We sell lifting aids by catalogue to builders' merchants, feed mills and small bagging plants, whose people still lift sacks by hand.
We want a column-mounted, air-powered lift-assist manipulator with a sack gripper, guided by one operator.

1. Lift 50 kg at 6 bar. Sacks are paper or woven plastic, 350 to 450 mm wide. Filtered air arrives in a 10 mm hose; there is no electricity at the workplace.
2. Reach about 3.9 m from the column's centre at most, work to within 1.2 m of it, and swing right round without end.
3. Give 1.6 m of lift, starting with a sack that lies on a pallet's deck, 144 mm above the floor.
4. Fit under a clear height of 3.2 m.
5. Stand on four M20 bonded studs on a 420 mm circle, in a 200 mm concrete slab. Customers already have this pattern.
6. If a hose bursts or the supply fails, the load must stay up and stay gripped. Letting go must take two deliberate acts, as EN 14238 asks. The air must be lockable for service.
7. Withstand a pull of 250 N on the operator's handle.
8. Work in cement dust, indoors, with ordinary greasing.
9. Last ten years at 300 sacks a day, 220 days a year.
10. Weigh no more than 330 kg complete, and go up in sections with a forklift.
11. We expect to sell 200 a year. The making cost should stay under 4,500 euros, bought parts included.

The designer's answer:

The load is modest; the distance is what costs. I estimate 41 kg for the gripper and 10 kg for a boom. With the sack, 91 kg hangs 3.9 m out. Adding the arm's own parts gives about 4.8 kN m of tilt at the column. Ten years of work is 660,000 lifts, so I want welds at tens of MPa, not hundreds.

**A boom under a low roof**

The obvious layout is a jib with a hoist. At full lift the gripper's suspension is 2.69 m up. A hoist of about 0.4 m and a jib beam above it would use up the 3.2 m. I push a boom up from below instead.

The chain is an arm of 1,900 mm, an elbow frame that puts the boom's hinge 475 mm further out, and a boom of 1,500 mm: 3,875 mm in all. Both upright axes are turned by hand, which saves two drives. The elbow folds 150 degrees each way to a polyurethane buffer, which brings the gripper within 1,006 mm of the column.

A parallelogram boom would hold the gripper upright, but needs a second tube and more pivots. A free rod end at the tip does it by gravity. The boom is then one 50 x 50 x 4 mm tube. Outside the cylinder's lug it carries 893 N x 415 mm, or 38 MPa.

**A short hub and two rollers**

The hub turns on two 32012 taper roller bearings, with 99 mm between the backs of their cones. Alone, they would put all 4.8 kN m into the 60 mm spindle: 230 MPa, and with a factor of 1.8 at the root fillet some 410 MPa. That reverses as the arm swings, and 42CrMo4 bears about 380 for ever. A longer hub would ease the bearings, but not the spindle's root.

So a post reaches down beside the column, and two nylon rollers bear on the pipe 349 mm below the bearings. If they took everything, each would carry 4,800 / 0.349 / (2 cos 20°) = 7.3 kN. Eccentric axles set them against the pipe. With the elbow folded one roller can lift off; I estimate that the spindle then sees 1.9 kN m, or 90 MPa.

The arm's beam is one 60 x 100 x 6 mm tube. Unbraced, it would see about 100 MPa just beyond that post, so a brace slants up from the post's foot to the beam and runs on under it to the elbow sleeve. The column is 219 x 10 mm pipe at 15 MPa. Its studs feel 4,800 / 0.42 = 11 kN. The rollers' track is a turned head, welded into the column through the full wall.

The elbow carries about 2 kN m on two 32007 bearings, 134 mm over their cone backs: 15 kN each, against a rating above 40.

**Getting down to the pallet**

A stock cylinder of 100 mm bore and 500 mm stroke gives 4,712 N at 6 bar. Level, its lever is 420 mm, so it offers 1.98 kN m where the load asks about 1.45. An 80 mm bore would give 1.27 and fail. The top is the tightest place: 1.75 against 1.39 kN m, or 5.1 bar with 0.3 for the seals.

The rod's lug sits 1,085 mm from the hinge. At 1,000 mm the boom would stop 40 degrees down, with the jaws some 210 mm above the deck. As placed, it runs from 51 degrees down to 17 up.

**Jaws that pinch evenly**

Suction would lose the sack with the air, and dusty or woven sacks leak. I use two steel jaws. One cylinder drives both, so that they close together: 63 mm bore, 200 mm stroke, pulling 1,682 N. Its crosshead carries four rollers in slotted levers. Each jaw gets 270 N m wide open and about 150 at the least. Half a sack on a nearly shut jaw asks 245 N x 0.176 m = 43 N m.

The jaws are 6 mm S355 with lightening holes, because mass here is paid for in lift. The gripper turns on a thrust bearing and a bush, and stops after 160 degrees each way, before its hoses wind up.

**Air that stays where it is**

A pilot-operated check valve sits in the lift cylinder's port and another in the gripper's. Unless the operator is just lowering or opening, a burst hose leaves the air trapped in both. To let go, the operator moves the jaw lever to "open" and holds a guarded button, which feeds the opening line. The button's valve springs shut.

The supply passes a lockable venting valve and a filter regulator, climbs inside the column, and leaves through the hollow spindle and a rotary union, so the swing has no end. It follows beam and boom in clips, and crosses the elbow in a loop above the frame, clear of the fold. The lift valve's pilot tube runs inside the boom.

**Two hundred a year**

That volume pays for jigs but not for dies or moulds. Tubes are sawn and coped, plates are laser-cut, round parts are turned, and the frames are welded. Welding moves holes, so bearing seats are bored and pin ears reamed afterwards. Ordinary parts are S235; the spindle, elbow shaft and roller axles are 42CrMo4. Cylinders, valves, bearings, bushes and rod ends are bought.

On site the column goes onto its studs and the spindle is bolted in. Its hose is plugged in through a hand hole. The arm is lowered on, then the spacer, upper cone and nut follow. The elbow frame slides over the sleeve, a shim takes up the play, and its shaft goes in from below. Boom, cylinder and gripper are pinned. Hub and sleeve have grease nipples.

**Against the brief**

1. 50 kg at 6 bar: met by calculation, 5.1 bar at the worst angle; a proof lift at 1.25 times the load is to be tested. Sack width: met, the jaws open to about 565 mm.
2. Reach: 3,875 mm, met to the nearest tenth of a metre, with the boom level. At pallet height it is 3.3 m. Near limit: met, 1,006 mm. Endless swing: met.
3. Lift: 1,611 mm before any sag, the lowest 2 mm of it below the deck. The arm's sag under gripper and sack has to be worked out; beyond 9 mm, the lug and hanger must change. The jaws' edges come down to about 142 mm as they close on a 400 mm sack, so they touch the deck.
4. Headroom: met, about 2.85 m over the hose at the boom's tip.
5. Floor pattern: met, four holes on 420 mm. Whether a 200 mm slab holds 11 kN a stud isn't shown; bond depth and concrete grade settle it.
6. Holding and two-act release: provided, to be tested. With the supply off, the vent button on the gripper's check valve would let go in one act, so a spring-shut lid covers it, which has to be held open while the button is pressed. A knock on the shut lid lands on its collar, not on the button. Lockable air: met, by a padlocked inlet valve; the vent buttons then empty the cylinders. If a hose bursts during lowering, the load sinks on, slowed by a needle in the check valve, until the lever is let go. That misses the brief and stays open: the port needs a valve that shuts on excess flow, or the buyer's leave. Trapped air is springy, and nothing stops an operator who does both acts on purpose with a sack in the air. The boom would jump; its damping is to be tested.
7. Handle: at the swivel's stop 250 N becomes 1.7 kN and bends the stop post's spigot at 80 MPa and the steel nose that meets it at about 115, where C45 yields near 300, so both hold; the handle's welds are to be tested.
8. Dust: lip seals and a lid with an O-ring guard the main bearings, but the jaws' slots and the bronze bushes have no seals; to be tested. The rollers' 6205 bearings must be ordered with seals.
9. Life: not shown. The nylon rollers' creep must be worked out, since it shifts load to the spindle; wear is to be tested.
10. Mass: about 300 kg estimated, to be weighed. Sections: met; the heaviest, the column, is about 150 kg.
11. Cost: not costed; prices and shop hours must be added up against the 4,500 euros. Hand-turned axes, stock cylinders and welded tube serve it.

The weak spot is the levers' height, which runs from 650 to 2,260 mm. Many people can't reach the last quarter metre, so this stays open: the levers must hang lower. A vent button on the lift cylinder, about 1.8 m up, brings the boom down from there.

design.py (build123d, millimetres) builds the pieces and their assembly, and ends with product, the parts list, where each made piece names the folder of its shop programs. Its other words: bodies: what moves as one, the first standing still; joins: how the copies of a body hold; joints: a tree, each at 0 in the pose drawn; stops: copies that meet at the end of a range; loops: pins that close a linkage; cables: drawn only; order: each copy with the way it comes from, and how far; show: about six seconds of the product at work; stands: false if it is held, hung or bolted down; mounted: what a wall, door or bench holds; along: threaded on before the wire is fixed; carries: the load of its use; yearly: how many are made in a year; spec: the ratings, loads, sizes and flows of such a product; drives: what moves each axis; tools: tool points with their payload. Part 1 of 4:

FILE: design.py
"""Column-mounted pneumatic sack manipulator: 50 kg at 6 bar, 3.9 m reach, 1.6 m of lift from a pallet's deck."""

from math import asin, atan, atan2, cos, degrees, hypot, radians, sin, sqrt, tan
from types import SimpleNamespace as Sizes

from build123d import *


# ---------------------------------------------------------------- pose
SWING = -55  # the arm, from +x
FOLD = -92  # the elbow, from straight
LIFT = 4  # the boom, from level
LEAN = 1  # the gripper hangs a little back, against the weight of its handle
TURN = 125  # the gripper on its swivel

# ---------------------------------------------------------------- column
FLANGE_D, FLANGE_T, DRAIN_D = 490, 20, 60  # drain hole
ANCHOR_PCD, ANCHOR_HOLE, ANCHOR_START, ANCHOR_OUT = 420, 22, 35, 50  # four M20 studs, 11 kN of pull at most
GUSSET_W, GUSSET_H, GUSSET_T, GUSSET_TIP, GUSSET_START = 90, 280, 10, 4, 19
COLUMN_D, COLUMN_WALL, COLUMN_L = 219, 10, 1510
# the head is turned, so that the rollers' track runs true to the spindle within 0.1
HEAD_L, HEAD_BORE, HEAD_SPIGOT_D, HEAD_REGISTER_D, REGISTER = 320, 190, 198, 194, 10
# Both its ends are bevelled over a root gap, with a spigot behind as backing, and welded through the whole wall; the first run melts the land that sets the gap.
# The arm's 4.8 kN m give 15 MPa there, a range of 29 as it swings, where such a butt bears 52 for ever. The welds fill the grooves and are ground flush
GROOVE = Sizes(land=2, gap=4, angle=35)
HAND_HOLE_D, HAND_HOLE_Z = 100, 225  # in the head's back, above the rollers' track: a hand reaches the hose and the spindle's fitting
HATCH = Sizes(high=148, arc=68, t=2, r=10, screw=6, hole=6.6, screws=(-62, 62))  # its cover
CAP_T, CAP_SEAM, CAP_BORE = 60, 3, 80  # the spindle's fitting hangs in the bore
HEAD_Z = FLANGE_T + COLUMN_L
COLUMN_TOP = HEAD_Z + HEAD_L + CAP_T
GLAND, HOSE_HOLE_Z = Sizes(d=20, pitch=1.5, tail=8, af=25, high=27), 1350  # the hose enters the column by an M20 gland
FILTER_Y, FILTER_Z, BRACKET_W, BRACKET_T = 150, 1150, 52, 5  # air inlet behind the column

# ---------------------------------------------------------------- swing bearing, from the column's top
# At full reach the arm tilts with 4.8 kN m. The rollers take three quarters of that; with the elbow folded the spindle takes up to 1.9 kN m:
# 90 MPa, 160 in its root's fillet, where 380 last for ever. Even with no rollers it stays at 230 MPa, a bearing at 50 of its 122 kN, a screw at 22 of its 38 kN of preload.
SWING_BEARING = Sizes(bore=60, od=95, wide=23, cup=17.5, roller=8.2, count=25, lean=14.5)  # ISO 355 32012
SWING_SEAL = Sizes(bore=80, od=100, wide=10)  # DIN 3760 A
LOWER_CONE_Z, UPPER_CONE_Z = 16, 115  # the cones' backs
SPINDLE_TOP, SPINDLE_BORE, SPINDLE_PITCH, SPINDLE_FILLET = 132, 12, 2, 6  # M60 x 2; the bore is the air's way
SPINDLE_FLANGE_D, SPINDLE_FLANGE = 136, 25  # sunk in the cap
SPINDLE_SCREW = Sizes(d=12, long=35, hole=13.5, recess=20, sunk=13, tapped=27, drilled=33)
SPINDLE_SCREW_SPOTS = [(place.position.X, place.position.Y) for place in PolarLocations(108 / 2, 8)]
SPINDLE_NUT = Sizes(d=80, high=14, slot=7, slot_deep=3)  # its socket, 90 across, enters the hub's 95 bore
HUB_D, HUB_Z, HUB_L, HUB_WAIST, SWING_SPACER_D = 114, 3, 135, 86, 68
SPINDLE_RELIEF_Z, UNION_CORE, UNION_TAPPED, UNION_DRILLED = UPPER_CONE_Z - 2, 15.5, 13, 18  # G3/8
HUB_SCREW_PCD, HUB_SCREWS, LID_SCREW_HOLE, LID_TAPPED, LID_DRILLED = 104.5, 3, 5.5, 10, 13  # M5
HUB_SCREW_SPOTS = [(place.position.X, place.position.Y) for place in PolarLocations(HUB_SCREW_PCD / 2, HUB_SCREWS, 180)]
LID_T, LID_DOME_D, LID_DOME_R, LID_H, LID_SPIGOT, LID_HOLE = 4, 92, 14, 24, 3, 23
LID_RING = Sizes(bore=22, cord=2.5, groove=26.2, wide=3.15, z=11)  # squeezed 16 %, it keeps cement out and turns the rotary union
CUP_FIT, ROLLER_FIT = 0.06, 0.1  # off the bores that take outer rings; the nylon roller is also captive between its clamped bearings
BUSH_FIT, SEAL_FIT = 0.05, 0.2  # bushes and seals are sold so much larger than their H7 and H8 seats
NIPPLE_ANGLE = 110  # grease nipples

# ---------------------------------------------------------------- swing arm
ARM_L = 1900
BEAM = Sizes(w=60, h=100, wall=6, r=9)  # one length from hub to sleeve: 39 MPa at most, beside the brace's knee
BEAM_Z = COLUMN_TOP + 17 + BEAM.h / 2
POST_X, POST_FOOT = 245, 1590
BRACE = Sizes(w=40, h=40, wall=4, r=6)
BRACE_SLOPE, BRACE_Z = 12.5, POST_FOOT + 23
BRACE_X, KNEE_Z = POST_X + BEAM.h / 2, BEAM_Z - BEAM.h / 2 - BRACE.h / 2
KNEE_X = BRACE_X + (KNEE_Z - BRACE_Z) / tan(radians(BRACE_SLOPE))
ROLLER_D, ROLLER_L, ROLLER_ANGLE = 80, 65, 20  # one roller bears 7.3 kN at most with the rated load
ROLLER_RELIEF_D, ROLLER_RELIEF, ROLLER_WAIST = 45, 1.5, 33  # the waist centres the spacer for the axle
ROLLER_BEARING = Sizes(bore=25, od=52, wide=15, split=33.6)  # 6205
ROLLER_R = (COLUMN_D + ROLLER_D) / 2
ROLLER_PLATE_T, ROLLER_BOSS = 15, 27
AXLE_FLANGE_D, AXLE_FLANGE, AXLE_COLLAR_D, AXLE_COLLAR = 48, 3, 32, 4
AXLE_SPIGOT_D, AXLE_SPIGOT, AXLE_THROW = 22, ROLLER_PLATE_T - 2, 2  # an eccentric: turned by its top screw, it sets the roller on the pipe
AXLE_SCREW, AXLE_TAPPED, AXLE_DRILLED, AXLE_WASHER = 12, 22, 26, 6
AXLE_TOP = AXLE_COLLAR + ROLLER_L - 0.5  # short of the bearing, so that the washer clamps it
PEG_D, PEG_BACK, PEG_OUT, BUFFER_D, BUFFER_L = 25, 90, 30, 40, 25  # the elbow's stop takes a knock of 12 kN
VENT_D = 4  # every closed tube is vented for welding

# ---------------------------------------------------------------- elbow
ELBOW_BEARING = Sizes(bore=35, od=62, wide=18, cup=14, roller=6.2, count=21, lean=14.9)  # ISO 355 32007
ELBOW_SEAL = Sizes(bore=45, od=62, wide=8)  # DIN 3760 A
SLEEVE_D, SLEEVE_Z, SLEEVE_L, SLEEVE_WAIST, CONE_SUNK = 76, 1875, 156, 54, 11
BAR = Sizes(w=50, h=50, wall=4, r=6)
LOW_BAR = Sizes(w=50, h=40, wall=4, r=6)
UPRIGHT = Sizes(w=60, h=50, wall=4, r=6)
UPRIGHT_X, HINGE_X, HINGE_Z, FOOT_X, FOOT_Z = 385, 475, 2245, 480, 1800
UPPER_BAR_Z = SLEEVE_Z + SLEEVE_L + 3 + BAR.h / 2
UPRIGHT_BACK, UPRIGHT_FOOT, UPRIGHT_CAP_T = UPRIGHT_X - UPRIGHT.h / 2, FOOT_Z - LOW_BAR.h / 2 - 3, 3
UPRIGHT_TOP = HINGE_Z + BAR.h / 2
BLOCK_BACK, UPPER_BLOCK_FRONT, LOWER_BLOCK_FRONT, BLOCK_SEAT = 25, 95, 60, 18  # the upper block reaches to the buffer
LOWER_BLOCK_BORE = ELBOW_BEARING.bore + 0.1  # bored after welding, in line with the upper block's seat
SPACER_FACE = Sizes(deep=1, end=24, r=8)  # on the lower block, milled after welding
BLOCK_LEAD, ELBOW_SHIM = 2, 2  # the fork slides over the spacers with 2 of play; a shim of 1 to 3, picked to suit, then fills it
TIE, TIE_SLOPE, TIE_START = Sizes(w=40, h=50, wall=4, r=6), 25, -24
EAR_T, EAR_PLUG_D = 8, 12  # a foot ear is also plug-welded to the upright
SHAFT_THREAD, SHAFT_PITCH, SHAFT_UPPER, SHAFT_LOWER, SHAFT_FLATS, SHAFT_FLAT_L = 24, 3, 31, 44, 17, 8
SHAFT_Z = FOOT_Z - LOW_BAR.h / 2 + 2  # its lower shoulder
SHAFT_L = UPPER_BAR_Z - BAR.h / 2 + BLOCK_SEAT - SHAFT_Z
UPPER_SPACER_L = UPPER_BAR_Z - BAR.h / 2 - (SLEEVE_Z + SLEEVE_L - CONE_SUNK)
SHIM_Z = FOOT_Z + LOW_BAR.h / 2 - SPACER_FACE.deep
LOWER_SPACER_L = SLEEVE_Z + CONE_SUNK - SHIM_Z - ELBOW_SHIM
FOLD_LIMIT = 180 - degrees(asin((BAR.w + BUFFER_D) / 2 / PEG_BACK))

# ---------------------------------------------------------------- boom and lift cylinder
BOOM_L, BOOM_TAIL, BOOM_NOSE = 1500, 28, 22
END_PLAY = 0.8  # between welded ears and along their pins
LUG_X, LUG_DROP, LUG_W, LUG_GAP, LUG_SHIM = 1085, 55, 50, 29 + END_PLAY, 2
FORK_W, FORK_BACK = 34, 34  # the hanger's slot under the tip lets it tilt 13 degrees sideways
BUSH = Sizes(bore=20, od=26, long=20, flange=32, t=3)  # ISO 2795 sintered bronze
BOSS_D, BOSS_L = 36, UPRIGHT.w - 2 * BUSH.t - END_PLAY
PLAY = 0.05  # off every pin and shaft that runs
RELIEF = 3.15  # at the end of a thread
PIVOT_PIN = Sizes(d=20, grip=UPRIGHT.w + 2 * EAR_T + END_PLAY, thread=12, pitch=1.75, seat=0, tail=20, af=30, head=8)
LUG_PIN = Sizes(d=20, grip=LUG_GAP + 2 * EAR_T + END_PLAY, thread=12, pitch=1.75, seat=0, tail=20, af=30, head=8)
HANGER_PIN = Sizes(d=16, grip=BAR.w + END_PLAY, thread=12, pitch=1.75, seat=0, tail=20, af=24, head=7)
G14, G38, G12 = Sizes(d=13.16, pitch=1.337, af=17), Sizes(d=16.66, pitch=1.337, af=20), Sizes(d=20.96, pitch=1.814, af=24)  # ISO 228 ports
COLLAR_H, TAPPED, PORT_DEEP, ROD_PITCH = 4, 16, 10, 1.5  # both cylinders: rear collar, screw holes, ports, rod thread
LIFT_CYLINDER = Sizes(bore=100, stroke=500, body=613, square=112, cover=33, holes=84, screw=10, pitch=1.5, collar=47, nose=21, rod=25, out=35, thread=20, tail=40, flats=22, port=G12)  # SU series
COVER_POCKET, TIE_NUT = Sizes(long=50, wide=20, deep=6, rim=5), Sizes(d=17, deep=18, key=10, sunk=6)  # in the face of its front cover
FOOT_EYE = Sizes(reach=32, plate=11, wide=32, r=20)  # CA mount of the SU series
FOOT_BOSS_D, FOOT_BOSS_L = 32, (UPRIGHT.w - FOOT_EYE.wide - END_PLAY) / 2
LIFT_END = Sizes(bore=20, wide=25, eye=18, head=46, ball=34.93, reach=77, deep=33, neck=27.5, af=30, hex=10)  # PHS 20, M20 x 1.5
LIFT_END_OUT = LIFT_END.reach + 10  # from the rod's shoulder, over its lock nut
RAM_SHUT = FOOT_EYE.reach + LIFT_CYLINDER.body + LIFT_CYLINDER.out + LIFT_END_OUT  # pin to pin
LUG_R, LUG_ANGLE = hypot(LUG_X, LUG_DROP), degrees(atan2(LUG_DROP, LUG_X))
FOOT_R, FOOT_ANGLE = hypot(HINGE_Z - FOOT_Z, FOOT_X - HINGE_X), degrees(atan2(FOOT_X - HINGE_X, HINGE_Z - FOOT_Z))
RAM_RUN, RAM_RISE = HINGE_X - FOOT_X + LUG_R * cos(radians(LIFT - LUG_ANGLE)), HINGE_Z - FOOT_Z + LUG_R * sin(radians(LIFT - LUG_ANGLE))
RAM_L, RAM_SLOPE = hypot(RAM_RUN, RAM_RISE), degrees(atan2(RAM_RISE, RAM_RUN))
SUPPLY_CLIPS, LIFT_CLIPS, BEAM_CLIPS, BEAM_HOSE_Y = (230, 800, 1380), (440, 660, 1020), (330, 920, 1510), 17
CLIP = Sizes(d=10, wide=10, t=1.2, hole=4.4, screw=13, end=18)  # nylon P-clip, M4
PILOT_D, PILOT_GLAND, PILOT_GLAND_X = 4, Sizes(d=12, pitch=1.5, tail=8, af=15, high=22), 250  # the lift's pilot tube runs inside the boom and leaves its side behind the lift's hose

# ---------------------------------------------------------------- hanger and gripper, from the hanger pin
HANGER_END = Sizes(bore=16, wide=21, eye=15, head=38, ball=28.58, reach=64, deep=28, neck=22, af=22, hex=8)  # PHS 16, M16: the pattern with the small head, 2 under the boom's roof
THRUST = Sizes(bore=25, od=42, high=11, ball=6.35, count=14)  # ISO 104 51105
SWIVEL_BUSH = Sizes(bore=25, od=28, long=25)  # ISO 3547; 250 N on the handle give 21 MPa at its edges
SWIVEL_D, CUP_TOP, CUP_CONE_D, CUP_SQUARE_H, CUP_CORNERS = 54, -93, 62, 43, 100
CUP_RECESS_D, CUP_RECESS = 14, 14  # for its screws' heads
# an M16 bolt clamps the hollow stem to the rod end with 40 kN: the joint stays shut to 170 N m, where the handle gives 80; a slot keys it to the hexagon
STEM = Sizes(neck=34, flange=14, gap=1, slot=HANGER_END.af + 0.2, slot_deep=6, bore=16.5, bolt=90, washer=6)
GRIP_CYLINDER = Sizes(bore=63, stroke=200, body=321, square=75, cover=36, holes=56.5, screw=8, pitch=1.25, collar=45, nose=27, rod=20, out=37, thread=16, tail=32, flats=17, port=G38)  # ISO 15552
# The swivel's stop: a nose on the stem's flange meets a polyurethane sleeve on a post, which is keyed and screwed to the cup's back. 250 N on the handle give 1.7 kN there,
# a sack that comes round at 1 rad/s 1.9 kN and 2 mm of squeeze: 130 MPa in the nose, 90 in the post's spigot
NOSE = Sizes(w=8, reach=52, fillet=14)
STOP = Sizes(x=-12, w=20, t=25, key=3, foot=1, spigot=12, d=25, long=15, screw=8, hole=8.5, screws=(11, 29))  # foot and screws from the cup's underside
STOP_Y = GRIP_CYLINDER.square / 2 - STOP.key + STOP.t / 2
SWIVEL_MIDDLE = 90  # the handle points away from the elbow
SWIVEL_LIMIT = 180 - degrees(asin((STOP.d + NOSE.w) / 2 / hypot(STOP.x, STOP_Y)))  # 160 each way from there
NOSE_ANGLE = SWIVEL_MIDDLE + degrees(atan2(STOP_Y, STOP.x)) - 180
RISER_T = 25  # under the cylinder
HOOD_Z, HOOD_X, HOOD_Y, HOOD_DROP, HOOD_SLANT, HOOD_T = -500, 155, 158, 98, 30, 5
HOOD_EDGE = HOOD_Y + HOOD_DROP * tan(radians(HOOD_SLANT))
SLOT_X, SLOT_W, SLOT_Y = 90, 60, 140
SIDE_H, SIDE_T = 172, 5
CYLINDER_TOP = HOOD_Z + RISER_T + GRIP_CYLINDER.body
PIVOT_Y, PIVOT_Z = 190, -636
JAW_L, JAW_TOP_L, JAW_ROOT_L, JAW_T, JAW_BEND_R = 475, 336, 226, 6, 10
RIB_L, RIB_TIP, RIB_SNIPE = 80, 5, 10  # two ribs inside each jaw keep its welded root at 30 MPa on a sack, 45 at most
JAW_ROOT, JAW_SHOULDER, JAW_UPPER, JAW_LOWER, JAW_OUT, JAW_IN = 14, 35, 91, 192, 22, 8  # legs and their leans
JAW_HOLE_D, JAW_PITCH, JAW_UPPER_ROW, JAW_LOWER_ROWS = 55, 85, 45, (45, 135)
JAW_BEAM_L, JAW_HUB_D, JAW_HUB_L, JAW_HUB_SPIGOT = 240, 48, 18, 4
COLLAR_D, COLLAR_L, COLLAR_GAP, SET_SCREW_L = 50, 13, 0.5, 12
CIRCLIP = Sizes(t=1.2, groove=19, slot=1.3, lug=4, b=2.6, hole=2, wide=4, gap=3.6)  # DIN 471 for a 20 shaft, 5 kN; one outside each side plate
CIRCLIP_X, CIRCLIP_END = HOOD_X + SIDE_T + 1, 5  # the welded housing may come out 2 wider, and a jaw's shaft still fills both plates
# Rollers on the crosshead run in a slot of each lever. A jaw turns 55 degrees, from 565 mm between the edges to 22,
# with 270 N m wide open, 170 on a 400 mm sack and 160 shut, where the sack's weight needs 40
LEVER_T, LEVER_W, LEVER_HEEL, BOW_R = 8, 48, 30, 74
TRACK = Sizes(slope=42, off=93, start=164, end=196, play=0.3)  # a slot's lean, its distance from the jaw's shaft, and its ends along it
WHEEL_D, WHEEL_GAP, WHEEL_BUSH = 24, 0.5, Sizes(bore=16, od=18, long=10)  # ISO 3547
CROSSHEAD_L, CROSSHEAD_W = 148, 30
CROSSHEAD_Z = GRIP_CYLINDER.out + 8 + CROSSHEAD_W / 2 - RISER_T  # below the hood, rod drawn in
TRUNNION = Sizes(d=16, grip=2 * WHEEL_BUSH.long + 3 * WHEEL_GAP, thread=12, pitch=1.75, seat=8, tail=26, af=24, head=7)
INNER_WHEEL_X = CROSSHEAD_L / 2 + WHEEL_GAP + WHEEL_BUSH.long / 2
OUTER_WHEEL_X = INNER_WHEEL_X + WHEEL_BUSH.long + WHEEL_GAP
TRUNNION_Z = PIVOT_Z + (TRACK.off - PIVOT_Y * sin(radians(TRACK.slope))) / cos(radians(TRACK.slope))
GRIP_OUT = HOOD_Z - CROSSHEAD_Z - TRUNNION_Z  # how far the rod is out
HANDLE_D, HANDLE_WALL, HANDLE_R, HANDLE_Y, HANDLE_TOP, HANDLE_BAR_Z, HANDLE_FOOT = 25, 2, 60, -275, -396, -522, -604  # the rail stays 50 clear of the levers
HANDLE_PLUG = Sizes(head=3, long=12, rib=HANDLE_D - 2 * HANDLE_WALL + 0.1, core=18)  # in the loop's two ends, with its ribs as they lie in the tube
STAY_W, STAY_T, STAY_FROM, STAY_TO = 30, 5, HANDLE_Y - 12, -45
HANDLE_X = HOOD_X + SIDE_T + STAY_T + HANDLE_D / 2
PANEL_W, PANEL_H, PANEL_FOOT, PANEL_Y, PANEL_T = 190, 100, 50, -HOOD_Y + 3, 3
VALVE = Sizes(w=35, deep=28, above=18, below=68, neck=22, nose=13, pivot=8, lever=48, throw=12)
VALVE_X, VALVE_Z, VALVE_SCREWS = 60, -423, ((11, -22), (-11, -53))
WORK_PORTS, SUPPLY_PORTS = (-27, -49), (-18, -38, -58)  # B, A on the right; exhaust, P, exhaust on the left
THROTTLE_X, THROTTLE_Y, THROTTLE_Z, THROTTLE_NECK = 130, -112, -553, 14
INTERLOCK = Sizes(w=30, long=100, high=45, ports=56, screws=76, tapped=9)  # behind the panel
RELEASE = Sizes(z=20, d=20, head=6, stem=8, travel=5, guard=26, guard_l=16, sunk=2)  # its button, which stays below the guard's rim
INTERLOCK_X, INTERLOCK_Y, INTERLOCK_HOLE = -132, -52, 5
INTERLOCK_SCREWS = [(0, side * INTERLOCK.screws / 2) for side in (-1, 1)]
ELBOW_RISE, ELBOW_REACH, BANJO_REACH, PILOT_RISE, FITTING_H = 16, 27, 34, 42, 23  # push-in fittings and the valves that screw into ports
VENT_BUTTON = Sizes(d=7, long=8, travel=3, sunk=6, top=54)  # on a holding valve
VENT_LID = Sizes(bore=16, d=20, ring=4, room=6, t=1.5, lip=14, hinge=13, knuckle=5, wide=6, pin=3)  # over the gripper's vent button, which alone would drop a sack when the supply is off

UP, DOWN = (Align.CENTER, Align.CENTER, Align.MIN), (Align.CENTER, Align.CENTER, Align.MAX)


# ================================================================ shapes that several pieces share
def half_section(*corners):
    """Half the section of a round piece, from corners (diameter, z)."""
    with BuildSketch(Plane.XZ) as half:
        with BuildLine():
            Polyline(*[(d / 2, z) for d, z in corners], close=True)
        make_face()
    return half.sketch


def rims(part, *places):
    """The round edges at these places (diameter, z)."""
    return [e for e in part.edges().filter_by(GeomType.CIRCLE) if any(abs(2 * e.radius - d) < 0.01 and abs(e.arc_center.Z - z) < 0.01 for d, z in places)]


def tapped(thread, core, deep, drilled):
    """A blind tapped hole from z = 0 downward, with the drill's point."""
    with BuildPart() as hole:
        revolve(half_section((0, 0), (thread, 0), (thread, -deep), (core, -deep), (core, -drilled), (0, -drilled - core / 2 / tan(radians(59)))), Axis.Z)
    return hole.part


def box_tube(size, start, end, start_mitre=0, end_mitre=0):
    """Hollow section along X, with mitres across Y."""
    with BuildPart() as tube:
        with BuildSketch(Plane.YZ.offset(start - 2 * size.w)):
            RectangleRounded(size.w, size.h, size.r)
            RectangleRounded(size.w - 2 * size.wall, size.h - 2 * size.wall, size.r - size.wall, mode=Mode.SUBTRACT)
        extrude(amount=end - start + 4 * size.w)
        split(bisect_by=Plane((start, 0, 0), z_dir=(1, -tan(radians(start_mitre)), 0)), keep=Keep.TOP)
        split(bisect_by=Plane((end, 0, 0), z_dir=(1, -tan(radians(end_mitre)), 0)), keep=Keep.BOTTOM)
    return tube.part


def cope(d, w, wall):
    """How far from a round's axis a tube is sawn, so that its side walls touch the round."""
    return sqrt((d / 2) ** 2 - (w / 2 - wall) ** 2)


def folded(corners, t, r):
    """Section of a folded sheet across X, from its outside corners (y, z), thickness and inner bend radius."""
    with BuildSketch(Plane.YZ) as section:
        with BuildLine():
            FilletPolyline(*corners, radius=r + t)
            offset(amount=t, side=Side.LEFT)
        make_face()
    return section.sketch


def ring(od, bore, long, lead=0.0):
    with BuildPart() as part:
        Cylinder(od / 2, long, align=UP)
        Cylinder(bore / 2, long, align=UP, mode=Mode.SUBTRACT)
        if lead:
            chamfer(part.edges().filter_by(GeomType.CIRCLE), lead)
    return part.part


def hexagon(af, low, high):
    """A hexagon with its corners turned off at the top."""
    with BuildPart() as part:
        with BuildSketch(Plane.XY.offset(low)):
            RegularPolygon(af / 2, 6, major_radius=False)
        extrude(amount=high - low)
        revolve(half_section((0, low), (1.2 * af, low), (1.2 * af, high - 0.075 * af), (0.94 * af, high), (0, high)), Axis.Z, mode=Mode.INTERSECT)
    return part.part


def thread_root(d, pitch):
    return round(d - 1.5 * pitch, 1)


def shoulder_pin(pin):
    """Hexagon head above z = 0; shank, relief and thread below. A pin that is held at one end has a fitted seat before its relief."""
    d, root, neck, end = pin.d - PLAY, thread_root(pin.thread, pin.pitch), -pin.grip - pin.seat, -pin.grip - pin.tail
    seat = [(pin.thread - PLAY, -pin.grip), (pin.thread - PLAY, neck)] if pin.seat else []
    with BuildPart() as part:
        revolve(half_section((0, 0), (d, 0), (d, -pin.grip), *seat, (root, neck), (root, neck - RELIEF), (pin.thread, neck - RELIEF), (pin.thread, end), (0, end)), Axis.Z)
        chamfer(rims(part, (pin.thread, end)), 0.75 * pin.pitch)
        chamfer(rims(part, (d, -pin.grip)), 0.4)
        add(hexagon(pin.af, 0, pin.head))
    return part.part


# ================================================================ column
def make_base_flange():
    with BuildPart() as part:
        with BuildSketch():
            Circle(FLANGE_D / 2)
            Circle(DRAIN_D / 2, mode=Mode.SUBTRACT)
            with PolarLocations(ANCHOR_PCD / 2, 4):
                Circle(ANCHOR_HOLE / 2, mode=Mode.SUBTRACT)
        extrude(amount=FLANGE_T)
    return part.part


def make_gusset():
    snipe = 12  # clears the weld round the pipe
    with BuildPart() as part:
        with BuildSketch():
            Polygon((snipe, 0), (GUSSET_W, 0), (GUSSET_W, GUSSET_TIP), (GUSSET_TIP, GUSSET_H), (0, GUSSET_H), (0, snipe), align=None)
        extrude(amount=GUSSET_T)
    return part.part


def make_column():
    with BuildPart() as part:
        add(ring(COLUMN_D, COLUMN_D - 2 * COLUMN_WALL, COLUMN_L))
        with Locations(Location((0, COLUMN_D / 2, HOSE_HOLE_Z - FLANGE_T), (90, 0, 0))):
            Cylinder(GLAND.d / 2, 3 * COLUMN_WALL, mode=Mode.SUBTRACT)  # M20 x 1.5
    return part.part


def weld_groove(spigot):
    """Corners (diameter, distance from the joint) of a butt's land, root gap and bevel, from the spigot that backs it outward."""
    root = spigot + 2 * GROOVE.land
    return [(spigot, 0), (root, 0), (root, GROOVE.gap), (COLUMN_D, GROOVE.gap + (COLUMN_D - root) / 2 * tan(radians(GROOVE.angle)))]


def make_column_head():
    top = [(d, HEAD_L - z) for d, z in reversed(weld_groove(HEAD_REGISTER_D))]
    with BuildPart() as part:
        revolve(half_section((HEAD_BORE, -REGISTER), (HEAD_SPIGOT_D, -REGISTER), *weld_groove(HEAD_SPIGOT_D), *top, (HEAD_REGISTER_D, HEAD_L - REGISTER - 1), (HEAD_BORE, HEAD_L - REGISTER - 1)), Axis.Z)
        chamfer(rims(part, (HEAD_SPIGOT_D, -REGISTER), (HEAD_REGISTER_D, HEAD_L)), 1)
        with BuildSketch(Plane.XZ):
            with Locations((0, HAND_HOLE_Z)):
                Circle(HAND_HOLE_D / 2)
                with Locations(*[(0, z) for z in HATCH.screws]):
                    Circle(HATCH.screw / 2)  # M6
        extrude(amount=-COLUMN_D, mode=Mode.SUBTRACT)
    return part.part


def make_hand_hole_cover():
    with BuildPart() as part:
        with BuildSketch(Plane.XZ.rotated((0, 0, 90 - HATCH.arc / 2))):
            with Locations((COLUMN_D / 2, 0)):
                Rectangle(HATCH.t, HATCH.high, align=(Align.MIN, Align.CENTER))
        revolve(axis=Axis.Z, revolution_arc=HATCH.arc)
        fillet(part.edges().sort_by(SortBy.LENGTH)[:4], HATCH.r)
        with BuildSketch(Plane.XZ):
            with Locations(*[(0, z) for z in HATCH.screws]):
                Circle(HATCH.hole / 2)
        extrude(amount=-COLUMN_D, mode=Mode.SUBTRACT)
    return part.part


def make_column_cap():
    spigot, foot, floor = HEAD_REGISTER_D - PLAY, -CAP_T - REGISTER, -SPINDLE_FLANGE
    with BuildPart() as part:
        revolve(half_section((CAP_BORE, foot), (spigot, foot), (spigot, -CAP_T), (COLUMN_D, -CAP_T), (COLUMN_D, 0), (SPINDLE_FLANGE_D, 0), (SPINDLE_FLANGE_D, floor), (CAP_BORE, floor)), Axis.Z)
        chamfer(rims(part, (COLUMN_D, -CAP_T), (COLUMN_D, 0)), CAP_SEAM)
        chamfer(rims(part, (spigot, foot), (CAP_BORE, foot), (SPINDLE_FLANGE_D, 0), (CAP_BORE, floor)), 1)
        with Locations(*[(x, y, floor) for x, y in SPINDLE_SCREW_SPOTS]):
            add(tapped(SPINDLE_SCREW.d, 10.2, SPINDLE_SCREW.tapped, SPINDLE_SCREW.drilled), mode=Mode.SUBTRACT)
    return part.part


def make_spindle():
    seat, flange, root, relief = SWING_BEARING.bore, SPINDLE_FLANGE_D - PLAY, thread_root(SWING_BEARING.bore, SPINDLE_PITCH), SPINDLE_RELIEF_Z
    with BuildPart() as part:
        revolve(half_section((SPINDLE_BORE, -SPINDLE_FLANGE), (flange, -SPINDLE_FLANGE), (flange, 0), (seat, 0), (seat, relief), (root, relief),
                             (root, relief + RELIEF), (seat, relief + RELIEF), (seat, SPINDLE_TOP), (SPINDLE_BORE, SPINDLE_TOP)), Axis.Z)
        fillet(rims(part, (seat, 0)), SPINDLE_FILLET)
        chamfer(rims(part, (flange, -SPINDLE_FLANGE), (seat, SPINDLE_TOP)), 1.5)
        with Locations(*SPINDLE_SCREW_SPOTS):
            CounterBoreHole(SPINDLE_SCREW.hole / 2, SPINDLE_SCREW.recess / 2, SPINDLE_SCREW.sunk)
        with Locations(Location((0, 0, SPINDLE_TOP)), Location((0, 0, -SPINDLE_FLANGE), (180, 0, 0))):
            add(tapped(G38.d, UNION_CORE, UNION_TAPPED, UNION_DRILLED), mode=Mode.SUBTRACT)  # G3/8, for the rotary union and the column's hose
    return part.part


def make_seal_ring():  # it covers the spindle's fillet, bears the lower cone and is the seal's land
    bore = SWING_BEARING.bore + 0.1
    with BuildPart() as part:
        add(ring(SWING_SEAL.bore, bore, LOWER_CONE_Z))
        chamfer(rims(part, (bore, 0)), SPINDLE_FILLET)
        chamfer(rims(part, (SWING_SEAL.bore, LOWER_CONE_Z)), 2.5)
        chamfer(rims(part, (bore, LOWER_CONE_Z)), 0.5)
    return part.part


def make_filter_bracket():
    with BuildPart() as part:
        with BuildSketch():
            with Locations((0, -FILTER_Y / 2)):
                SlotCenterToCenter(FILTER_Y, BRACKET_W, rotation=90)
            with Locations((0, -FILTER_Y)):
                Circle(COLUMN_D / 2, mode=Mode.SUBTRACT)
            Circle(33.5 / 2, mode=Mode.SUBTRACT)  # the regulator's M33 neck
        extrude(amount=BRACKET_T)
    return part.part


# ================================================================ swing arm
HUB_SHOULDERS = (LOWER_CONE_Z + SWING_BEARING.wide - HUB_Z, UPPER_CONE_Z - SWING_BEARING.wide - HUB_Z)
HUB_NIPPLE_Z, SEAL_SEAT = sum(HUB_SHOULDERS) / 2, SWING_SEAL.wide + 0.5


def make_hub():
    (low, high), seat, mouth = HUB_SHOULDERS, SWING_BEARING.od - CUP_FIT, SWING_SEAL.od
    with BuildPart() as part:
        revolve(half_section((mouth, 0), (HUB_D, 0), (HUB_D, HUB_L), (seat, HUB_L), (seat, high), (HUB_WAIST, high), (HUB_WAIST, low), (seat, low), (seat, SEAL_SEAT), (mouth, SEAL_SEAT)), Axis.Z)
        chamfer(rims(part, (mouth, 0), (HUB_D, 0), (HUB_D, HUB_L), (seat, HUB_L), (seat, SEAL_SEAT)), 0.7)
        with Locations((0, 0, HUB_L)):
            with Locations(*HUB_SCREW_SPOTS):
                add(tapped(5, 4.2, LID_TAPPED, LID_DRILLED), mode=Mode.SUBTRACT)
        with Locations(Rot(0, 0, NIPPLE_ANGLE) * Pos(0, 0, HUB_NIPPLE_Z) * Rot(0, 90, 0)):
            Cylinder(3, HUB_D, align=UP, mode=Mode.SUBTRACT)  # M6
    return part.part


def make_swing_spacer():  # faced to length, it sets the bearings' play
    return ring(SWING_SPACER_D, SWING_BEARING.bore + 0.2, HUB_SHOULDERS[1] - HUB_SHOULDERS[0], 0.5)


def make_hub_lid():
    spigot, room = SWING_BEARING.od - 0.15, LID_DOME_D - 8
    with BuildPart() as part:
        revolve(half_section((room, -LID_SPIGOT), (spigot, -LID_SPIGOT), (spigot, 0), (HUB_D, 0), (HUB_D, LID_T), (LID_DOME_D, LID_T), (LID_DOME_D, LID_H), (LID_HOLE, LID_H), (LID_HOLE, LID_T), (room, LID_T)), Axis.Z)
        fillet(rims(part, (LID_DOME_D, LID_H)), LID_DOME_R)
        chamfer(rims(part, (spigot, -LID_SPIGOT), (HUB_D, LID_T), (LID_HOLE, LID_H), (LID_HOLE, LID_T)), 0.5)
        with Locations((0, 0, LID_RING.z)):
            Cylinder(LID_RING.groove / 2, LID_RING.wide, mode=Mode.SUBTRACT)
        with Locations(*HUB_SCREW_SPOTS):
            Hole(LID_SCREW_HOLE / 2)
    return part.part


BEAM_SCREW_Y, BEAM_VENT_X = BEAM_HOSE_Y - CLIP.screw, POST_X + 150


def make_beam():
    with BuildPart() as part:
        add(box_tube(BEAM, cope(HUB_D, BEAM.w, BEAM.wall), ARM_L - cope(SLEEVE_D, BEAM.w, BEAM.wall)))
        Hole(HUB_D / 2)
        with Locations((ARM_L, 0)):
            Hole(SLEEVE_D / 2)
        with Locations((ARM_L - PEG_BACK, 0)):
            Hole(PEG_D / 2)
        with Locations(*[(x, BEAM_SCREW_Y) for x in BEAM_CLIPS]):
            Cylinder(2, BEAM.h, align=UP, mode=Mode.SUBTRACT)  # M4
        with Locations((POST_X, 0), (BEAM_VENT_X, 0)):
            Cylinder(VENT_D / 2, BEAM.h, align=DOWN, mode=Mode.SUBTRACT)
    return part.part


POST_L = BEAM_Z - BEAM.h / 2 - POST_FOOT


def make_arm_post():
    with BuildPart() as part:
        add(box_tube(BEAM, 0, POST_L))
        with Locations((BRACE_Z - POST_FOOT, 0)):
            Cylinder(VENT_D / 2, BEAM.h, align=DOWN, mode=Mode.SUBTRACT)  # vents the brace
    return part.part


BRACE_L = hypot(KNEE_X - BRACE_X, KNEE_Z - BRACE_Z)
BRACE_TIP_L = ARM_L - KNEE_X


def make_brace():
    return box_tube(BRACE, 0, BRACE_L, BRACE_SLOPE, BRACE_SLOPE / 2)


def make_brace_tip():
    with BuildPart() as part:
        add(box_tube(BRACE, 0, BRACE_TIP_L - cope(SLEEVE_D, BRACE.w, BRACE.wall), -BRACE_SLOPE / 2))
        with Locations(Location((BRACE_TIP_L, 0, 0), (90, 0, 0))):
            Hole(SLEEVE_D / 2)
    return part.part


SLEEVE_SEAT = CONE_SUNK + ELBOW_BEARING.wide


def make_sleeve():
    seat = ELBOW_BEARING.od - CUP_FIT
    with BuildPart() as part:
        revolve(half_section((seat, 0), (SLEEVE_D, 0), (SLEEVE_D, SLEEVE_L), (seat, SLEEVE_L), (seat, SLEEVE_L - SLEEVE_SEAT), (SLEEVE_WAIST, SLEEVE_L - SLEEVE_SEAT), (SLEEVE_WAIST, SLEEVE_SEAT), (seat, SLEEVE_SEAT)), Axis.Z)
        chamfer(rims(part, (seat, 0), (SLEEVE_D, 0), (SLEEVE_D, SLEEVE_L), (seat, SLEEVE_L)), 0.7)
        with Locations(Rot(0, 0, NIPPLE_ANGLE) * Pos(0, 0, SLEEVE_L / 2) * Rot(0, 90, 0)):
            Cylinder(3, SLEEVE_D, align=UP, mode=Mode.SUBTRACT)  # M6
    return part.part


ROLLER_X, ROLLER_Y = ROLLER_R * cos(radians(ROLLER_ANGLE)), ROLLER_R * sin(radians(ROLLER_ANGLE))
AXLE_SPOTS = [(ROLLER_X - AXLE_THROW * sin(radians(ROLLER_ANGLE)), side * (ROLLER_Y + AXLE_THROW * cos(radians(ROLLER_ANGLE)))) for side in (-1, 1)]  # in the middle of their setting


def make_roller_plate():
    front, side, wide = BRACE_X + 4, BEAM.w / 2 + 4, ROLLER_Y + ROLLER_BOSS
    back, knee = ROLLER_X - ROLLER_BOSS + 2, ROLLER_X + ROLLER_BOSS
    with BuildPart() as part:
        with BuildSketch() as outline:
            Polygon((back, -wide), (knee, -wide), (POST_X - 20, -side), (front, -side), (front, side), (POST_X - 20, side), (knee, wide), (back, wide), align=None)
            fillet(outline.vertices().group_by(Axis.X)[0] + outline.vertices().group_by(Axis.X)[1], 22)
            fillet(outline.vertices().group_by(Axis.X)[-1], BEAM.r)
            Circle(COLUMN_D / 2 + 6, mode=Mode.SUBTRACT)
            with Locations(*AXLE_SPOTS):
                Circle(AXLE_SPIGOT_D / 2, mode=Mode.SUBTRACT)
        extrude(amount=ROLLER_PLATE_T)
    return part.part


def make_roller_axle():
    seat, spigot, screw_hole = ROLLER_BEARING.bore, AXLE_SPIGOT_D - PLAY, tapped(AXLE_SCREW, 10.2, AXLE_TAPPED, AXLE_DRILLED)
    with BuildPart() as part:
        revolve(half_section((0, 0), (AXLE_FLANGE_D, 0), (AXLE_FLANGE_D, AXLE_FLANGE), (AXLE_COLLAR_D, AXLE_FLANGE), (AXLE_COLLAR_D, AXLE_COLLAR), (seat, AXLE_COLLAR), (seat, AXLE_TOP), (0, AXLE_TOP)), Axis.Z)
        with Locations((0, AXLE_THROW)):
            Cylinder(spigot / 2, AXLE_SPIGOT, align=DOWN)
        chamfer(rims(part, (spigot, -AXLE_SPIGOT), (seat, AXLE_TOP)), 0.7)
        with Locations(Location((0, 0, AXLE_TOP)), Location((0, AXLE_THROW, -AXLE_SPIGOT), (180, 0, 0))):
            add(screw_hole, mode=Mode.SUBTRACT)
    return part.part


def make_roller():
    seat, deep = ROLLER_BEARING.od - ROLLER_FIT, ROLLER_BEARING.wide
    end = [(seat, 0), (seat, deep), (ROLLER_RELIEF_D, deep), (ROLLER_RELIEF_D, deep + ROLLER_RELIEF), (ROLLER_WAIST, deep + ROLLER_RELIEF)]
    with BuildPart() as part:
        revolve(half_section((ROLLER_D, 0), (ROLLER_D, ROLLER_L), *[(d, ROLLER_L - z) for d, z in end], *reversed(end)), Axis.Z)
        chamfer(rims(part, (ROLLER_D, 0), (ROLLER_D, ROLLER_L)), 2)
        chamfer(rims(part, (seat, 0), (seat, ROLLER_L)), 0.7)
    return part.part


def make_roller_spacer():
    return ring(AXLE_COLLAR_D, ROLLER_BEARING.bore + 0.2, ROLLER_L - 2 * ROLLER_BEARING.wide, 0.7)


def make_stop_peg():
    with BuildPart() as part:
        Cylinder(PEG_D / 2, BEAM.h + PEG_OUT - 3, align=UP)
    return part.part


def make_buffer():
    return ring(BUFFER_D, PEG_D, BUFFER_L)


# ================================================================ elbow frame
def block(size, front):
    """The solid end of a bar, round the elbow's axis."""
    with BuildPart() as part:
        with BuildSketch(Plane.YZ.offset(-BLOCK_BACK)):
            Rectangle(size.w, size.h)
        extrude(amount=BLOCK_BACK + front)
    return part.part


def make_upper_block():
    with BuildPart() as part:
        add(block(BAR, UPPER_BLOCK_FRONT))
        Hole(SHAFT_THREAD / 2)  # M24
        with Locations((0, 0, -BAR.h / 2)):
            Cylinder(ELBOW_BEARING.bore / 2, BLOCK_SEAT, align=UP, mode=Mode.SUBTRACT)
        chamfer(rims(part, (ELBOW_BEARING.bore, -BAR.h / 2)), 0.5)
        chamfer(part.edges().group_by(Axis.X)[0].sort_by(Axis.Z)[0], BLOCK_LEAD)
    return part.part


def make_lower_block():
    with BuildPart() as part:
        add(block(LOW_BAR, LOWER_BLOCK_FRONT))
        with BuildSketch(Plane.XZ):
            with Locations((SPACER_FACE.end + SPACER_FACE.r, LOW_BAR.h / 2 - SPACER_FACE.deep)):
                RectangleRounded(4 * BLOCK_BACK, LOW_BAR.h, SPACER_FACE.r, align=(Align.MAX, Align.MIN))
        extrude(amount=LOW_BAR.w, both=True, mode=Mode.SUBTRACT)
        chamfer(part.edges().group_by(Axis.X)[0].sort_by(Axis.Z)[-1], BLOCK_LEAD)
        Hole(LOWER_BLOCK_BORE / 2)
        chamfer(rims(part, (LOWER_BLOCK_BORE, -LOW_BAR.h / 2)), 0.5)
    return part.part


def make_upper_bar():
    return box_tube(BAR, 0, UPRIGHT_BACK - UPPER_BLOCK_FRONT)


def make_lower_bar():
    return box_tube(LOW_BAR, 0, UPRIGHT_BACK - LOWER_BLOCK_FRONT)


TIE_Z = UPPER_BAR_Z + BAR.h / 2
TIE_X = TIE_START + TIE.w / 2 / sin(radians(TIE_SLOPE))  # where its middle line meets the bar's top
TIE_L = (UPRIGHT_BACK - TIE_X) / cos(radians(TIE_SLOPE))
UPRIGHT_L = UPRIGHT_TOP - UPRIGHT_FOOT
UPRIGHT_VENTS = [z - UPRIGHT_FOOT for z in (FOOT_Z, UPPER_BAR_Z, TIE_Z + TIE_L * sin(radians(TIE_SLOPE)))]


def make_upright():
    with BuildPart() as part:
        add(box_tube(UPRIGHT, 0, UPRIGHT_L))
        with Locations(*[(x, 0) for x in UPRIGHT_VENTS]):
            Cylinder(VENT_D / 2, UPRIGHT.h, align=UP, mode=Mode.SUBTRACT)  # vent the bars and the tie
    return part.part


def make_upright_cap():
    with BuildPart() as part:
        with BuildSketch():
            RectangleRounded(UPRIGHT.h - 3, UPRIGHT.w - 3, UPRIGHT.r - 1.5)
        extrude(amount=UPRIGHT_CAP_T)
    return part.part


def make_tie():
    return box_tube(TIE, 0, TIE_L, TIE_SLOPE - 90, TIE_SLOPE)


def ear(high, long):
    """A plate with a round end about a 20 mm pin."""
    with BuildPart() as part:
        with BuildSketch():
            Rectangle(long, high, align=(Align.MAX, Align.CENTER))
            Circle(high / 2)
            Circle(PIVOT_PIN.d / 2, mode=Mode.SUBTRACT)
        extrude(amount=EAR_T)
    return part.part


def make_boom_ear():
    return ear(BAR.h, HINGE_X - UPRIGHT_BACK - UPRIGHT.r)


def make_foot_ear():
    with BuildPart() as part:
        add(ear(LOW_BAR.h, FOOT_X - UPRIGHT_BACK - UPRIGHT.r))
        with Locations((UPRIGHT_X - FOOT_X, 0)):
            Hole(EAR_PLUG_D / 2)
    return part.part


def make_foot_boss():
    return ring(FOOT_BOSS_D, PIVOT_PIN.d, FOOT_BOSS_L, 0.6)


SHAFT_D, SHAFT_RELIEF = ELBOW_BEARING.bore - 0.01, 5  # g6: the cones slide on


def make_elbow_shaft():
    d, root, top = SHAFT_D, thread_root(SHAFT_THREAD, SHAFT_PITCH), SHAFT_L + SHAFT_UPPER
    with BuildPart() as part:
        revolve(half_section((0, -SHAFT_LOWER), (SHAFT_THREAD, -SHAFT_LOWER), (SHAFT_THREAD, -SHAFT_RELIEF), (root, -SHAFT_RELIEF), (root, 0), (d, 0), (d, SHAFT_L), (root, SHAFT_L),
                             (root, SHAFT_L + SHAFT_RELIEF), (SHAFT_THREAD, SHAFT_L + SHAFT_RELIEF), (SHAFT_THREAD, top), (0, top)), Axis.Z)
        chamfer(rims(part, (SHAFT_THREAD, -SHAFT_LOWER), (SHAFT_THREAD, top)), 2)
        chamfer(rims(part, (d, 0), (d, SHAFT_L)), 1)
        with Locations((0, SHAFT_FLATS, -SHAFT_LOWER), (0, -SHAFT_FLATS, -SHAFT_LOWER)):
            Box(SHAFT_THREAD, SHAFT_FLATS, SHAFT_FLAT_L, align=UP, mode=Mode.SUBTRACT)  # spanner flats
    return part.part


def make_middle_spacer():  # faced to length, it sets the bearings' play; its belly centres it in the sleeve for the shaft
    bore, end, belly, long, neck = ELBOW_BEARING.bore + 0.2, ELBOW_SEAL.bore - 3, SLEEVE_WAIST - 1.2, SLEEVE_L - 2 * SLEEVE_SEAT, 6
    with BuildPart() as part:
        revolve(half_section((bore, 0), (end, 0), (end, neck), (belly, 2 * neck), (belly, long - 2 * neck), (end, long - neck), (end, long), (bore, long)), Axis.Z)
        chamfer(rims(part, (bore, 0), (bore, long)), 1)
        chamfer(rims(part, (end, 0), (end, long)), 0.4)
    return part.part


def make_upper_spacer():
    return ring(ELBOW_SEAL.bore, ELBOW_BEARING.bore + 0.1, UPPER_SPACER_L, 0.7)


def make_lower_spacer():
    return ring(ELBOW_SEAL.bore, ELBOW_BEARING.bore + 0.1, LOWER_SPACER_L, 0.7)


def make_pivot_pin():
    return shoulder_pin(PIVOT_PIN)


# ================================================================ boom
def make_boom():
    with BuildPart() as part:
        add(box_tube(BAR, -BOOM_TAIL, BOOM_L + BOOM_NOSE))
        with BuildSketch(Plane.XZ):
            Circle(BOSS_D / 2)
            with Locations((BOOM_L, 0)):
                Circle(HANGER_PIN.d / 2)
        extrude(amount=BAR.w, both=True, mode=Mode.SUBTRACT)
        with BuildSketch():
            with Locations((BOOM_L + BOOM_NOSE, 0)):
                SlotOverall(2 * (FORK_BACK + BOOM_NOSE), FORK_W)
        extrude(amount=-BAR.h, mode=Mode.SUBTRACT)
        with Locations(*[(x, 0) for x in SUPPLY_CLIPS + LIFT_CLIPS]):
            Cylinder(2, BAR.h, align=UP, mode=Mode.SUBTRACT)  # M4
        with Locations(Location((PILOT_GLAND_X, 0, 0), (-90, 0, 0))):
            Cylinder(PILOT_GLAND.d / 2, BAR.w, align=UP, mode=Mode.SUBTRACT)  # M12 x 1.5
    return part.part


def make_hinge_boss():
    return ring(BOSS_D, BUSH.od, BOSS_L, 0.6)


def make_rod_lug():
    return ear(LUG_W, LUG_DROP - BAR.h / 2)


def make_lug_pin():
    return shoulder_pin(LUG_PIN)


def make_hanger_pin():
    return shoulder_pin(HANGER_PIN)


HANGER_SPACER_L = (BAR.w - 2 * BAR.wall - HANGER_END.wide - END_PLAY) / 2


def make_hanger_spacer():
    return ring(20, HANGER_PIN.d + 0.2, HANGER_SPACER_L, 0.3)


# ================================================================ swivel
STEM_Z = CUP_TOP + STEM.gap  # the underside of its flange
STEM_TOP, STEM_L = STEM.slot_deep - HANGER_END.reach - STEM_Z, STEM.gap + SWIVEL_BUSH.long + THRUST.high


def stem_flange():
    """The flange with its nose along +x."""
    with BuildSketch() as outline:
        Circle(SWIVEL_D / 2)
        Rectangle(2 * NOSE.reach, NOSE.w, align=(Align.MIN, Align.CENTER))
        fillet(outline.vertices().group_by(Axis.X)[0], NOSE.fillet)
        Circle(NOSE.reach, mode=Mode.INTERSECT)
    return outline.sketch


def make_swivel_stem():
    shank = SWIVEL_BUSH.bore - PLAY
    with BuildPart() as part:
        with BuildSketch():
            add(stem_flange(), rotation=NOSE_ANGLE)
        extrude(amount=STEM.flange)
        revolve(half_section((0, -STEM_L), (shank, -STEM_L), (shank, 0), (STEM.neck, 0), (STEM.neck, STEM_TOP), (0, STEM_TOP)), Axis.Z)
        Hole(STEM.bore / 2)
        fillet(rims(part, (shank, 0)), STEM.gap)
        chamfer(rims(part, (STEM.neck, STEM_TOP)), 2)
        chamfer(rims(part, (shank, -STEM_L)), 0.7)
        with Locations((0, 0, STEM_TOP)):
            Box(SWIVEL_D, STEM.slot, STEM.slot_deep, align=DOWN, mode=Mode.SUBTRACT)
    return part.part


CUP_H = CUP_TOP - CYLINDER_TOP

STOP_SLOT = STOP.w + 0.1


def make_swivel_cup():
    size, roof, seat = GRIP_CYLINDER, CUP_H - SWIVEL_BUSH.long, SWIVEL_BUSH.od
    mouth = size.collar + 0.1  # ISO 15552, bore 63
    with BuildPart() as part:
        revolve(half_section((mouth, 0), (CUP_CORNERS, 0), (CUP_CORNERS, CUP_SQUARE_H), (CUP_CONE_D, CUP_SQUARE_H), (SWIVEL_D, CUP_H), (seat, CUP_H), (seat, roof), (mouth, roof)), Axis.Z)
        chamfer(rims(part, (mouth, 0), (seat, CUP_H)), 0.7)
        Box(size.square, size.square, CUP_H, align=UP, mode=Mode.INTERSECT)
        with Locations((0, 0, CUP_SQUARE_H)):
            with GridLocations(size.holes, size.holes, 2, 2):
                CounterBoreHole((size.screw + 1) / 2, CUP_RECESS_D / 2, CUP_RECESS)
        with Locations((STOP.x, STOP_Y)):
            Box(STOP_SLOT, STOP.t, CUP_H, align=UP, mode=Mode.SUBTRACT)
        with BuildSketch(Plane.XZ):
            with Locations(*[(STOP.x, z) for z in STOP.screws]):
                Circle(STOP.screw / 2)  # M8
        extrude(amount=-size.square, mode=Mode.SUBTRACT)
    return part.part


def make_stop_post():
    """z = 0 is level with the cup's underside."""
    with BuildPart() as part:
        with Locations((0, 0, CUP_H)):
            Box(STOP.w, STOP.t, CUP_H - STOP.foot, align=DOWN)
            Cylinder(STOP.spigot / 2, STOP.long, align=UP)
        fillet(rims(part, (STOP.spigot, CUP_H)), 1)
        chamfer(rims(part, (STOP.spigot, CUP_H + STOP.long)), 1)
        with Locations(*[Location((0, 0, z), (90, 0, 0)) for z in STOP.screws]):
            Hole(STOP.hole / 2)
    return part.part


def make_stop_buffer():  # it stands clear of the spigot's fillet
    return ring(STOP.d, STOP.spigot, STOP.long - STEM.gap)


# ================================================================ gripper housing and handle
def cylinder_face(size):
    """The holes that a cylinder's collar and four screws need."""
    with BuildSketch() as holes:
        Circle(size.collar / 2 + 0.2)
        with GridLocations(size.holes, size.holes, 2, 2):
            Circle((size.screw + 1) / 2)
    return holes.sketch


def make_riser():
    with BuildPart() as part:
        with BuildSketch():
            RectangleRounded(GRIP_CYLINDER.square, GRIP_CYLINDER.square, 8)
            add(cylinder_face(GRIP_CYLINDER), mode=Mode.SUBTRACT)  # ISO 15552, bore 63
        extrude(amount=RISER_T)
    return part.part


HOOD_CORNERS = [(HOOD_EDGE, -HOOD_DROP), (HOOD_Y, 0), (-HOOD_Y, 0), (-HOOD_EDGE, -HOOD_DROP)]


def make_hood():
    with BuildPart() as part:
        extrude(folded(HOOD_CORNERS, HOOD_T, HOOD_T), amount=HOOD_X, both=True)
        with BuildSketch():
            add(cylinder_face(GRIP_CYLINDER))  # ISO 15552, bore 63
            with Locations((THROTTLE_X, THROTTLE_Y)):
                Circle(GLAND.d / 2)  # M20 x 1.5
            with Locations((INTERLOCK_X, INTERLOCK_Y)):
                with Locations(*INTERLOCK_SCREWS):
                    Circle(INTERLOCK_HOLE / 2)
            with Locations((-SLOT_X, -SLOT_Y - 50), (SLOT_X, SLOT_Y + 50)):
                RectangleRounded(SLOT_W, 100, 5)  # the jaws' arms swing through these
        extrude(amount=-SIDE_H, mode=Mode.SUBTRACT)
    return part.part


def make_left_side():
    with BuildPart() as part:
        with BuildSketch() as outline:
            Polygon(*HOOD_CORNERS, (-HOOD_EDGE, -SIDE_H), (HOOD_EDGE, -SIDE_H), align=None)
            fillet(outline.vertices(), 2 * HOOD_T)
            with Locations((PIVOT_Y, PIVOT_Z - HOOD_Z), (-PIVOT_Y, PIVOT_Z - HOOD_Z)):
                Circle(BUSH.bore / 2, mode=Mode.SUBTRACT)
        extrude(amount=SIDE_T)
    return part.part


def make_right_side():
    with BuildPart() as part:
        add(make_left_side())
        with Locations((THROTTLE_Y, THROTTLE_Z - HOOD_Z)):
            Hole((THROTTLE_NECK + 0.5) / 2)
    return part.part


PANEL_CORNERS = [(0, PANEL_H), (0, 0), (PANEL_FOOT, 0)]


def make_panel():
    with BuildPart() as part:
        extrude(folded(PANEL_CORNERS, PANEL_T, PANEL_T), amount=PANEL_W / 2, both=True)
        fillet(part.edges().filter_by(Axis.Y).group_by(Axis.Z)[-1], 5)
        with BuildSketch(Plane.XZ):
            with Locations((VALVE_X, VALVE_Z - HOOD_Z), (-VALVE_X, VALVE_Z - HOOD_Z)):
                Circle((VALVE.neck + 0.5) / 2)
                with Locations(*VALVE_SCREWS):
                    Circle(4.5 / 2)
        extrude(amount=-PANEL_T, mode=Mode.SUBTRACT)
    return part.part


HANDLE_H = HANDLE_TOP - HANDLE_FOOT


def make_handle_loop():
    with BuildPart() as part:
        with BuildLine(Plane.XZ) as path:
            FilletPolyline((-HANDLE_X, 0), (-HANDLE_X, HANDLE_H), (HANDLE_X, HANDLE_H), (HANDLE_X, 0), radius=HANDLE_R)
        with BuildSketch():
            with Locations((-HANDLE_X, 0)):
                Circle(HANDLE_D / 2)
                Circle(HANDLE_D / 2 - HANDLE_WALL, mode=Mode.SUBTRACT)
        sweep(path=path.line)
    return part.part


HANDLE_BAR_END = HANDLE_X - cope(HANDLE_D, HANDLE_D, HANDLE_WALL)


def make_handle_bar():
    with BuildPart() as part:
        with BuildSketch(Plane.YZ):
            Circle(HANDLE_D / 2)
            Circle(HANDLE_D / 2 - HANDLE_WALL, mode=Mode.SUBTRACT)
        extrude(amount=HANDLE_BAR_END, both=True)
        with Locations((HANDLE_X, 0), (-HANDLE_X, 0)):
            Hole(HANDLE_D / 2)
        Cylinder(VENT_D / 2, HANDLE_D, align=DOWN, mode=Mode.SUBTRACT)
    return part.part


def make_handle_stay():
    with BuildPart() as part:
        with BuildSketch():
            RectangleRounded(STAY_TO - STAY_FROM, STAY_W, 3, align=(Align.MIN, Align.MIN))
        extrude(amount=STAY_T)
    return part.part


# ================================================================ jaws and their drive
JAW_BEND = (-JAW_SHOULDER - JAW_UPPER * sin(radians(JAW_OUT)), -BRACE.h / 2 - JAW_UPPER * cos(radians(JAW_OUT)))
JAW_TIP = (JAW_BEND[0] + JAW_LOWER * sin(radians(JAW_IN)), JAW_BEND[1] - JAW_LOWER * cos(radians(JAW_IN)))
JAW_CORNERS = [(JAW_ROOT, -BRACE.h / 2), (-JAW_SHOULDER, -BRACE.h / 2), JAW_BEND, JAW_TIP]


def make_jaw():
    upper = Plane(Location((0, *JAW_BEND), (90 - JAW_OUT, 0, 0)))
    lower = Plane(Location((0, *JAW_BEND), (90 + JAW_IN, 0, 0)))
    top, foot = JAW_UPPER - 12, 5  # the slanted edges run between the two bends
    with BuildPart() as part:
        extrude(folded(JAW_CORNERS, JAW_T, JAW_BEND_R), amount=JAW_L / 2, both=True)
        with BuildSketch(upper):
            Polygon((JAW_L / 2, foot), (JAW_L / 2, 2 * JAW_UPPER), (JAW_ROOT_L / 2, 2 * JAW_UPPER), (JAW_ROOT_L / 2, top), (JAW_TOP_L / 2, top), align=None)
            mirror(about=Plane.YZ)
            with Locations((0, JAW_UPPER_ROW)):
                with GridLocations(JAW_PITCH, 0, 4, 1):
                    Circle(JAW_HOLE_D / 2)
        extrude(amount=-JAW_UPPER, mode=Mode.SUBTRACT)
        with BuildSketch(lower):
            with Locations((0, -JAW_LOWER)):
                Rectangle(JAW_L + 20, 20)
                RectangleRounded(JAW_L, JAW_LOWER, 4, align=(Align.CENTER, Align.MIN), mode=Mode.SUBTRACT)
            with Locations(*[(0, -row) for row in JAW_LOWER_ROWS]):
                with GridLocations(JAW_PITCH, 0, 5, 1):
                    Circle(JAW_HOLE_D / 2)
        extrude(amount=-JAW_T, mode=Mode.SUBTRACT)
    return part.part
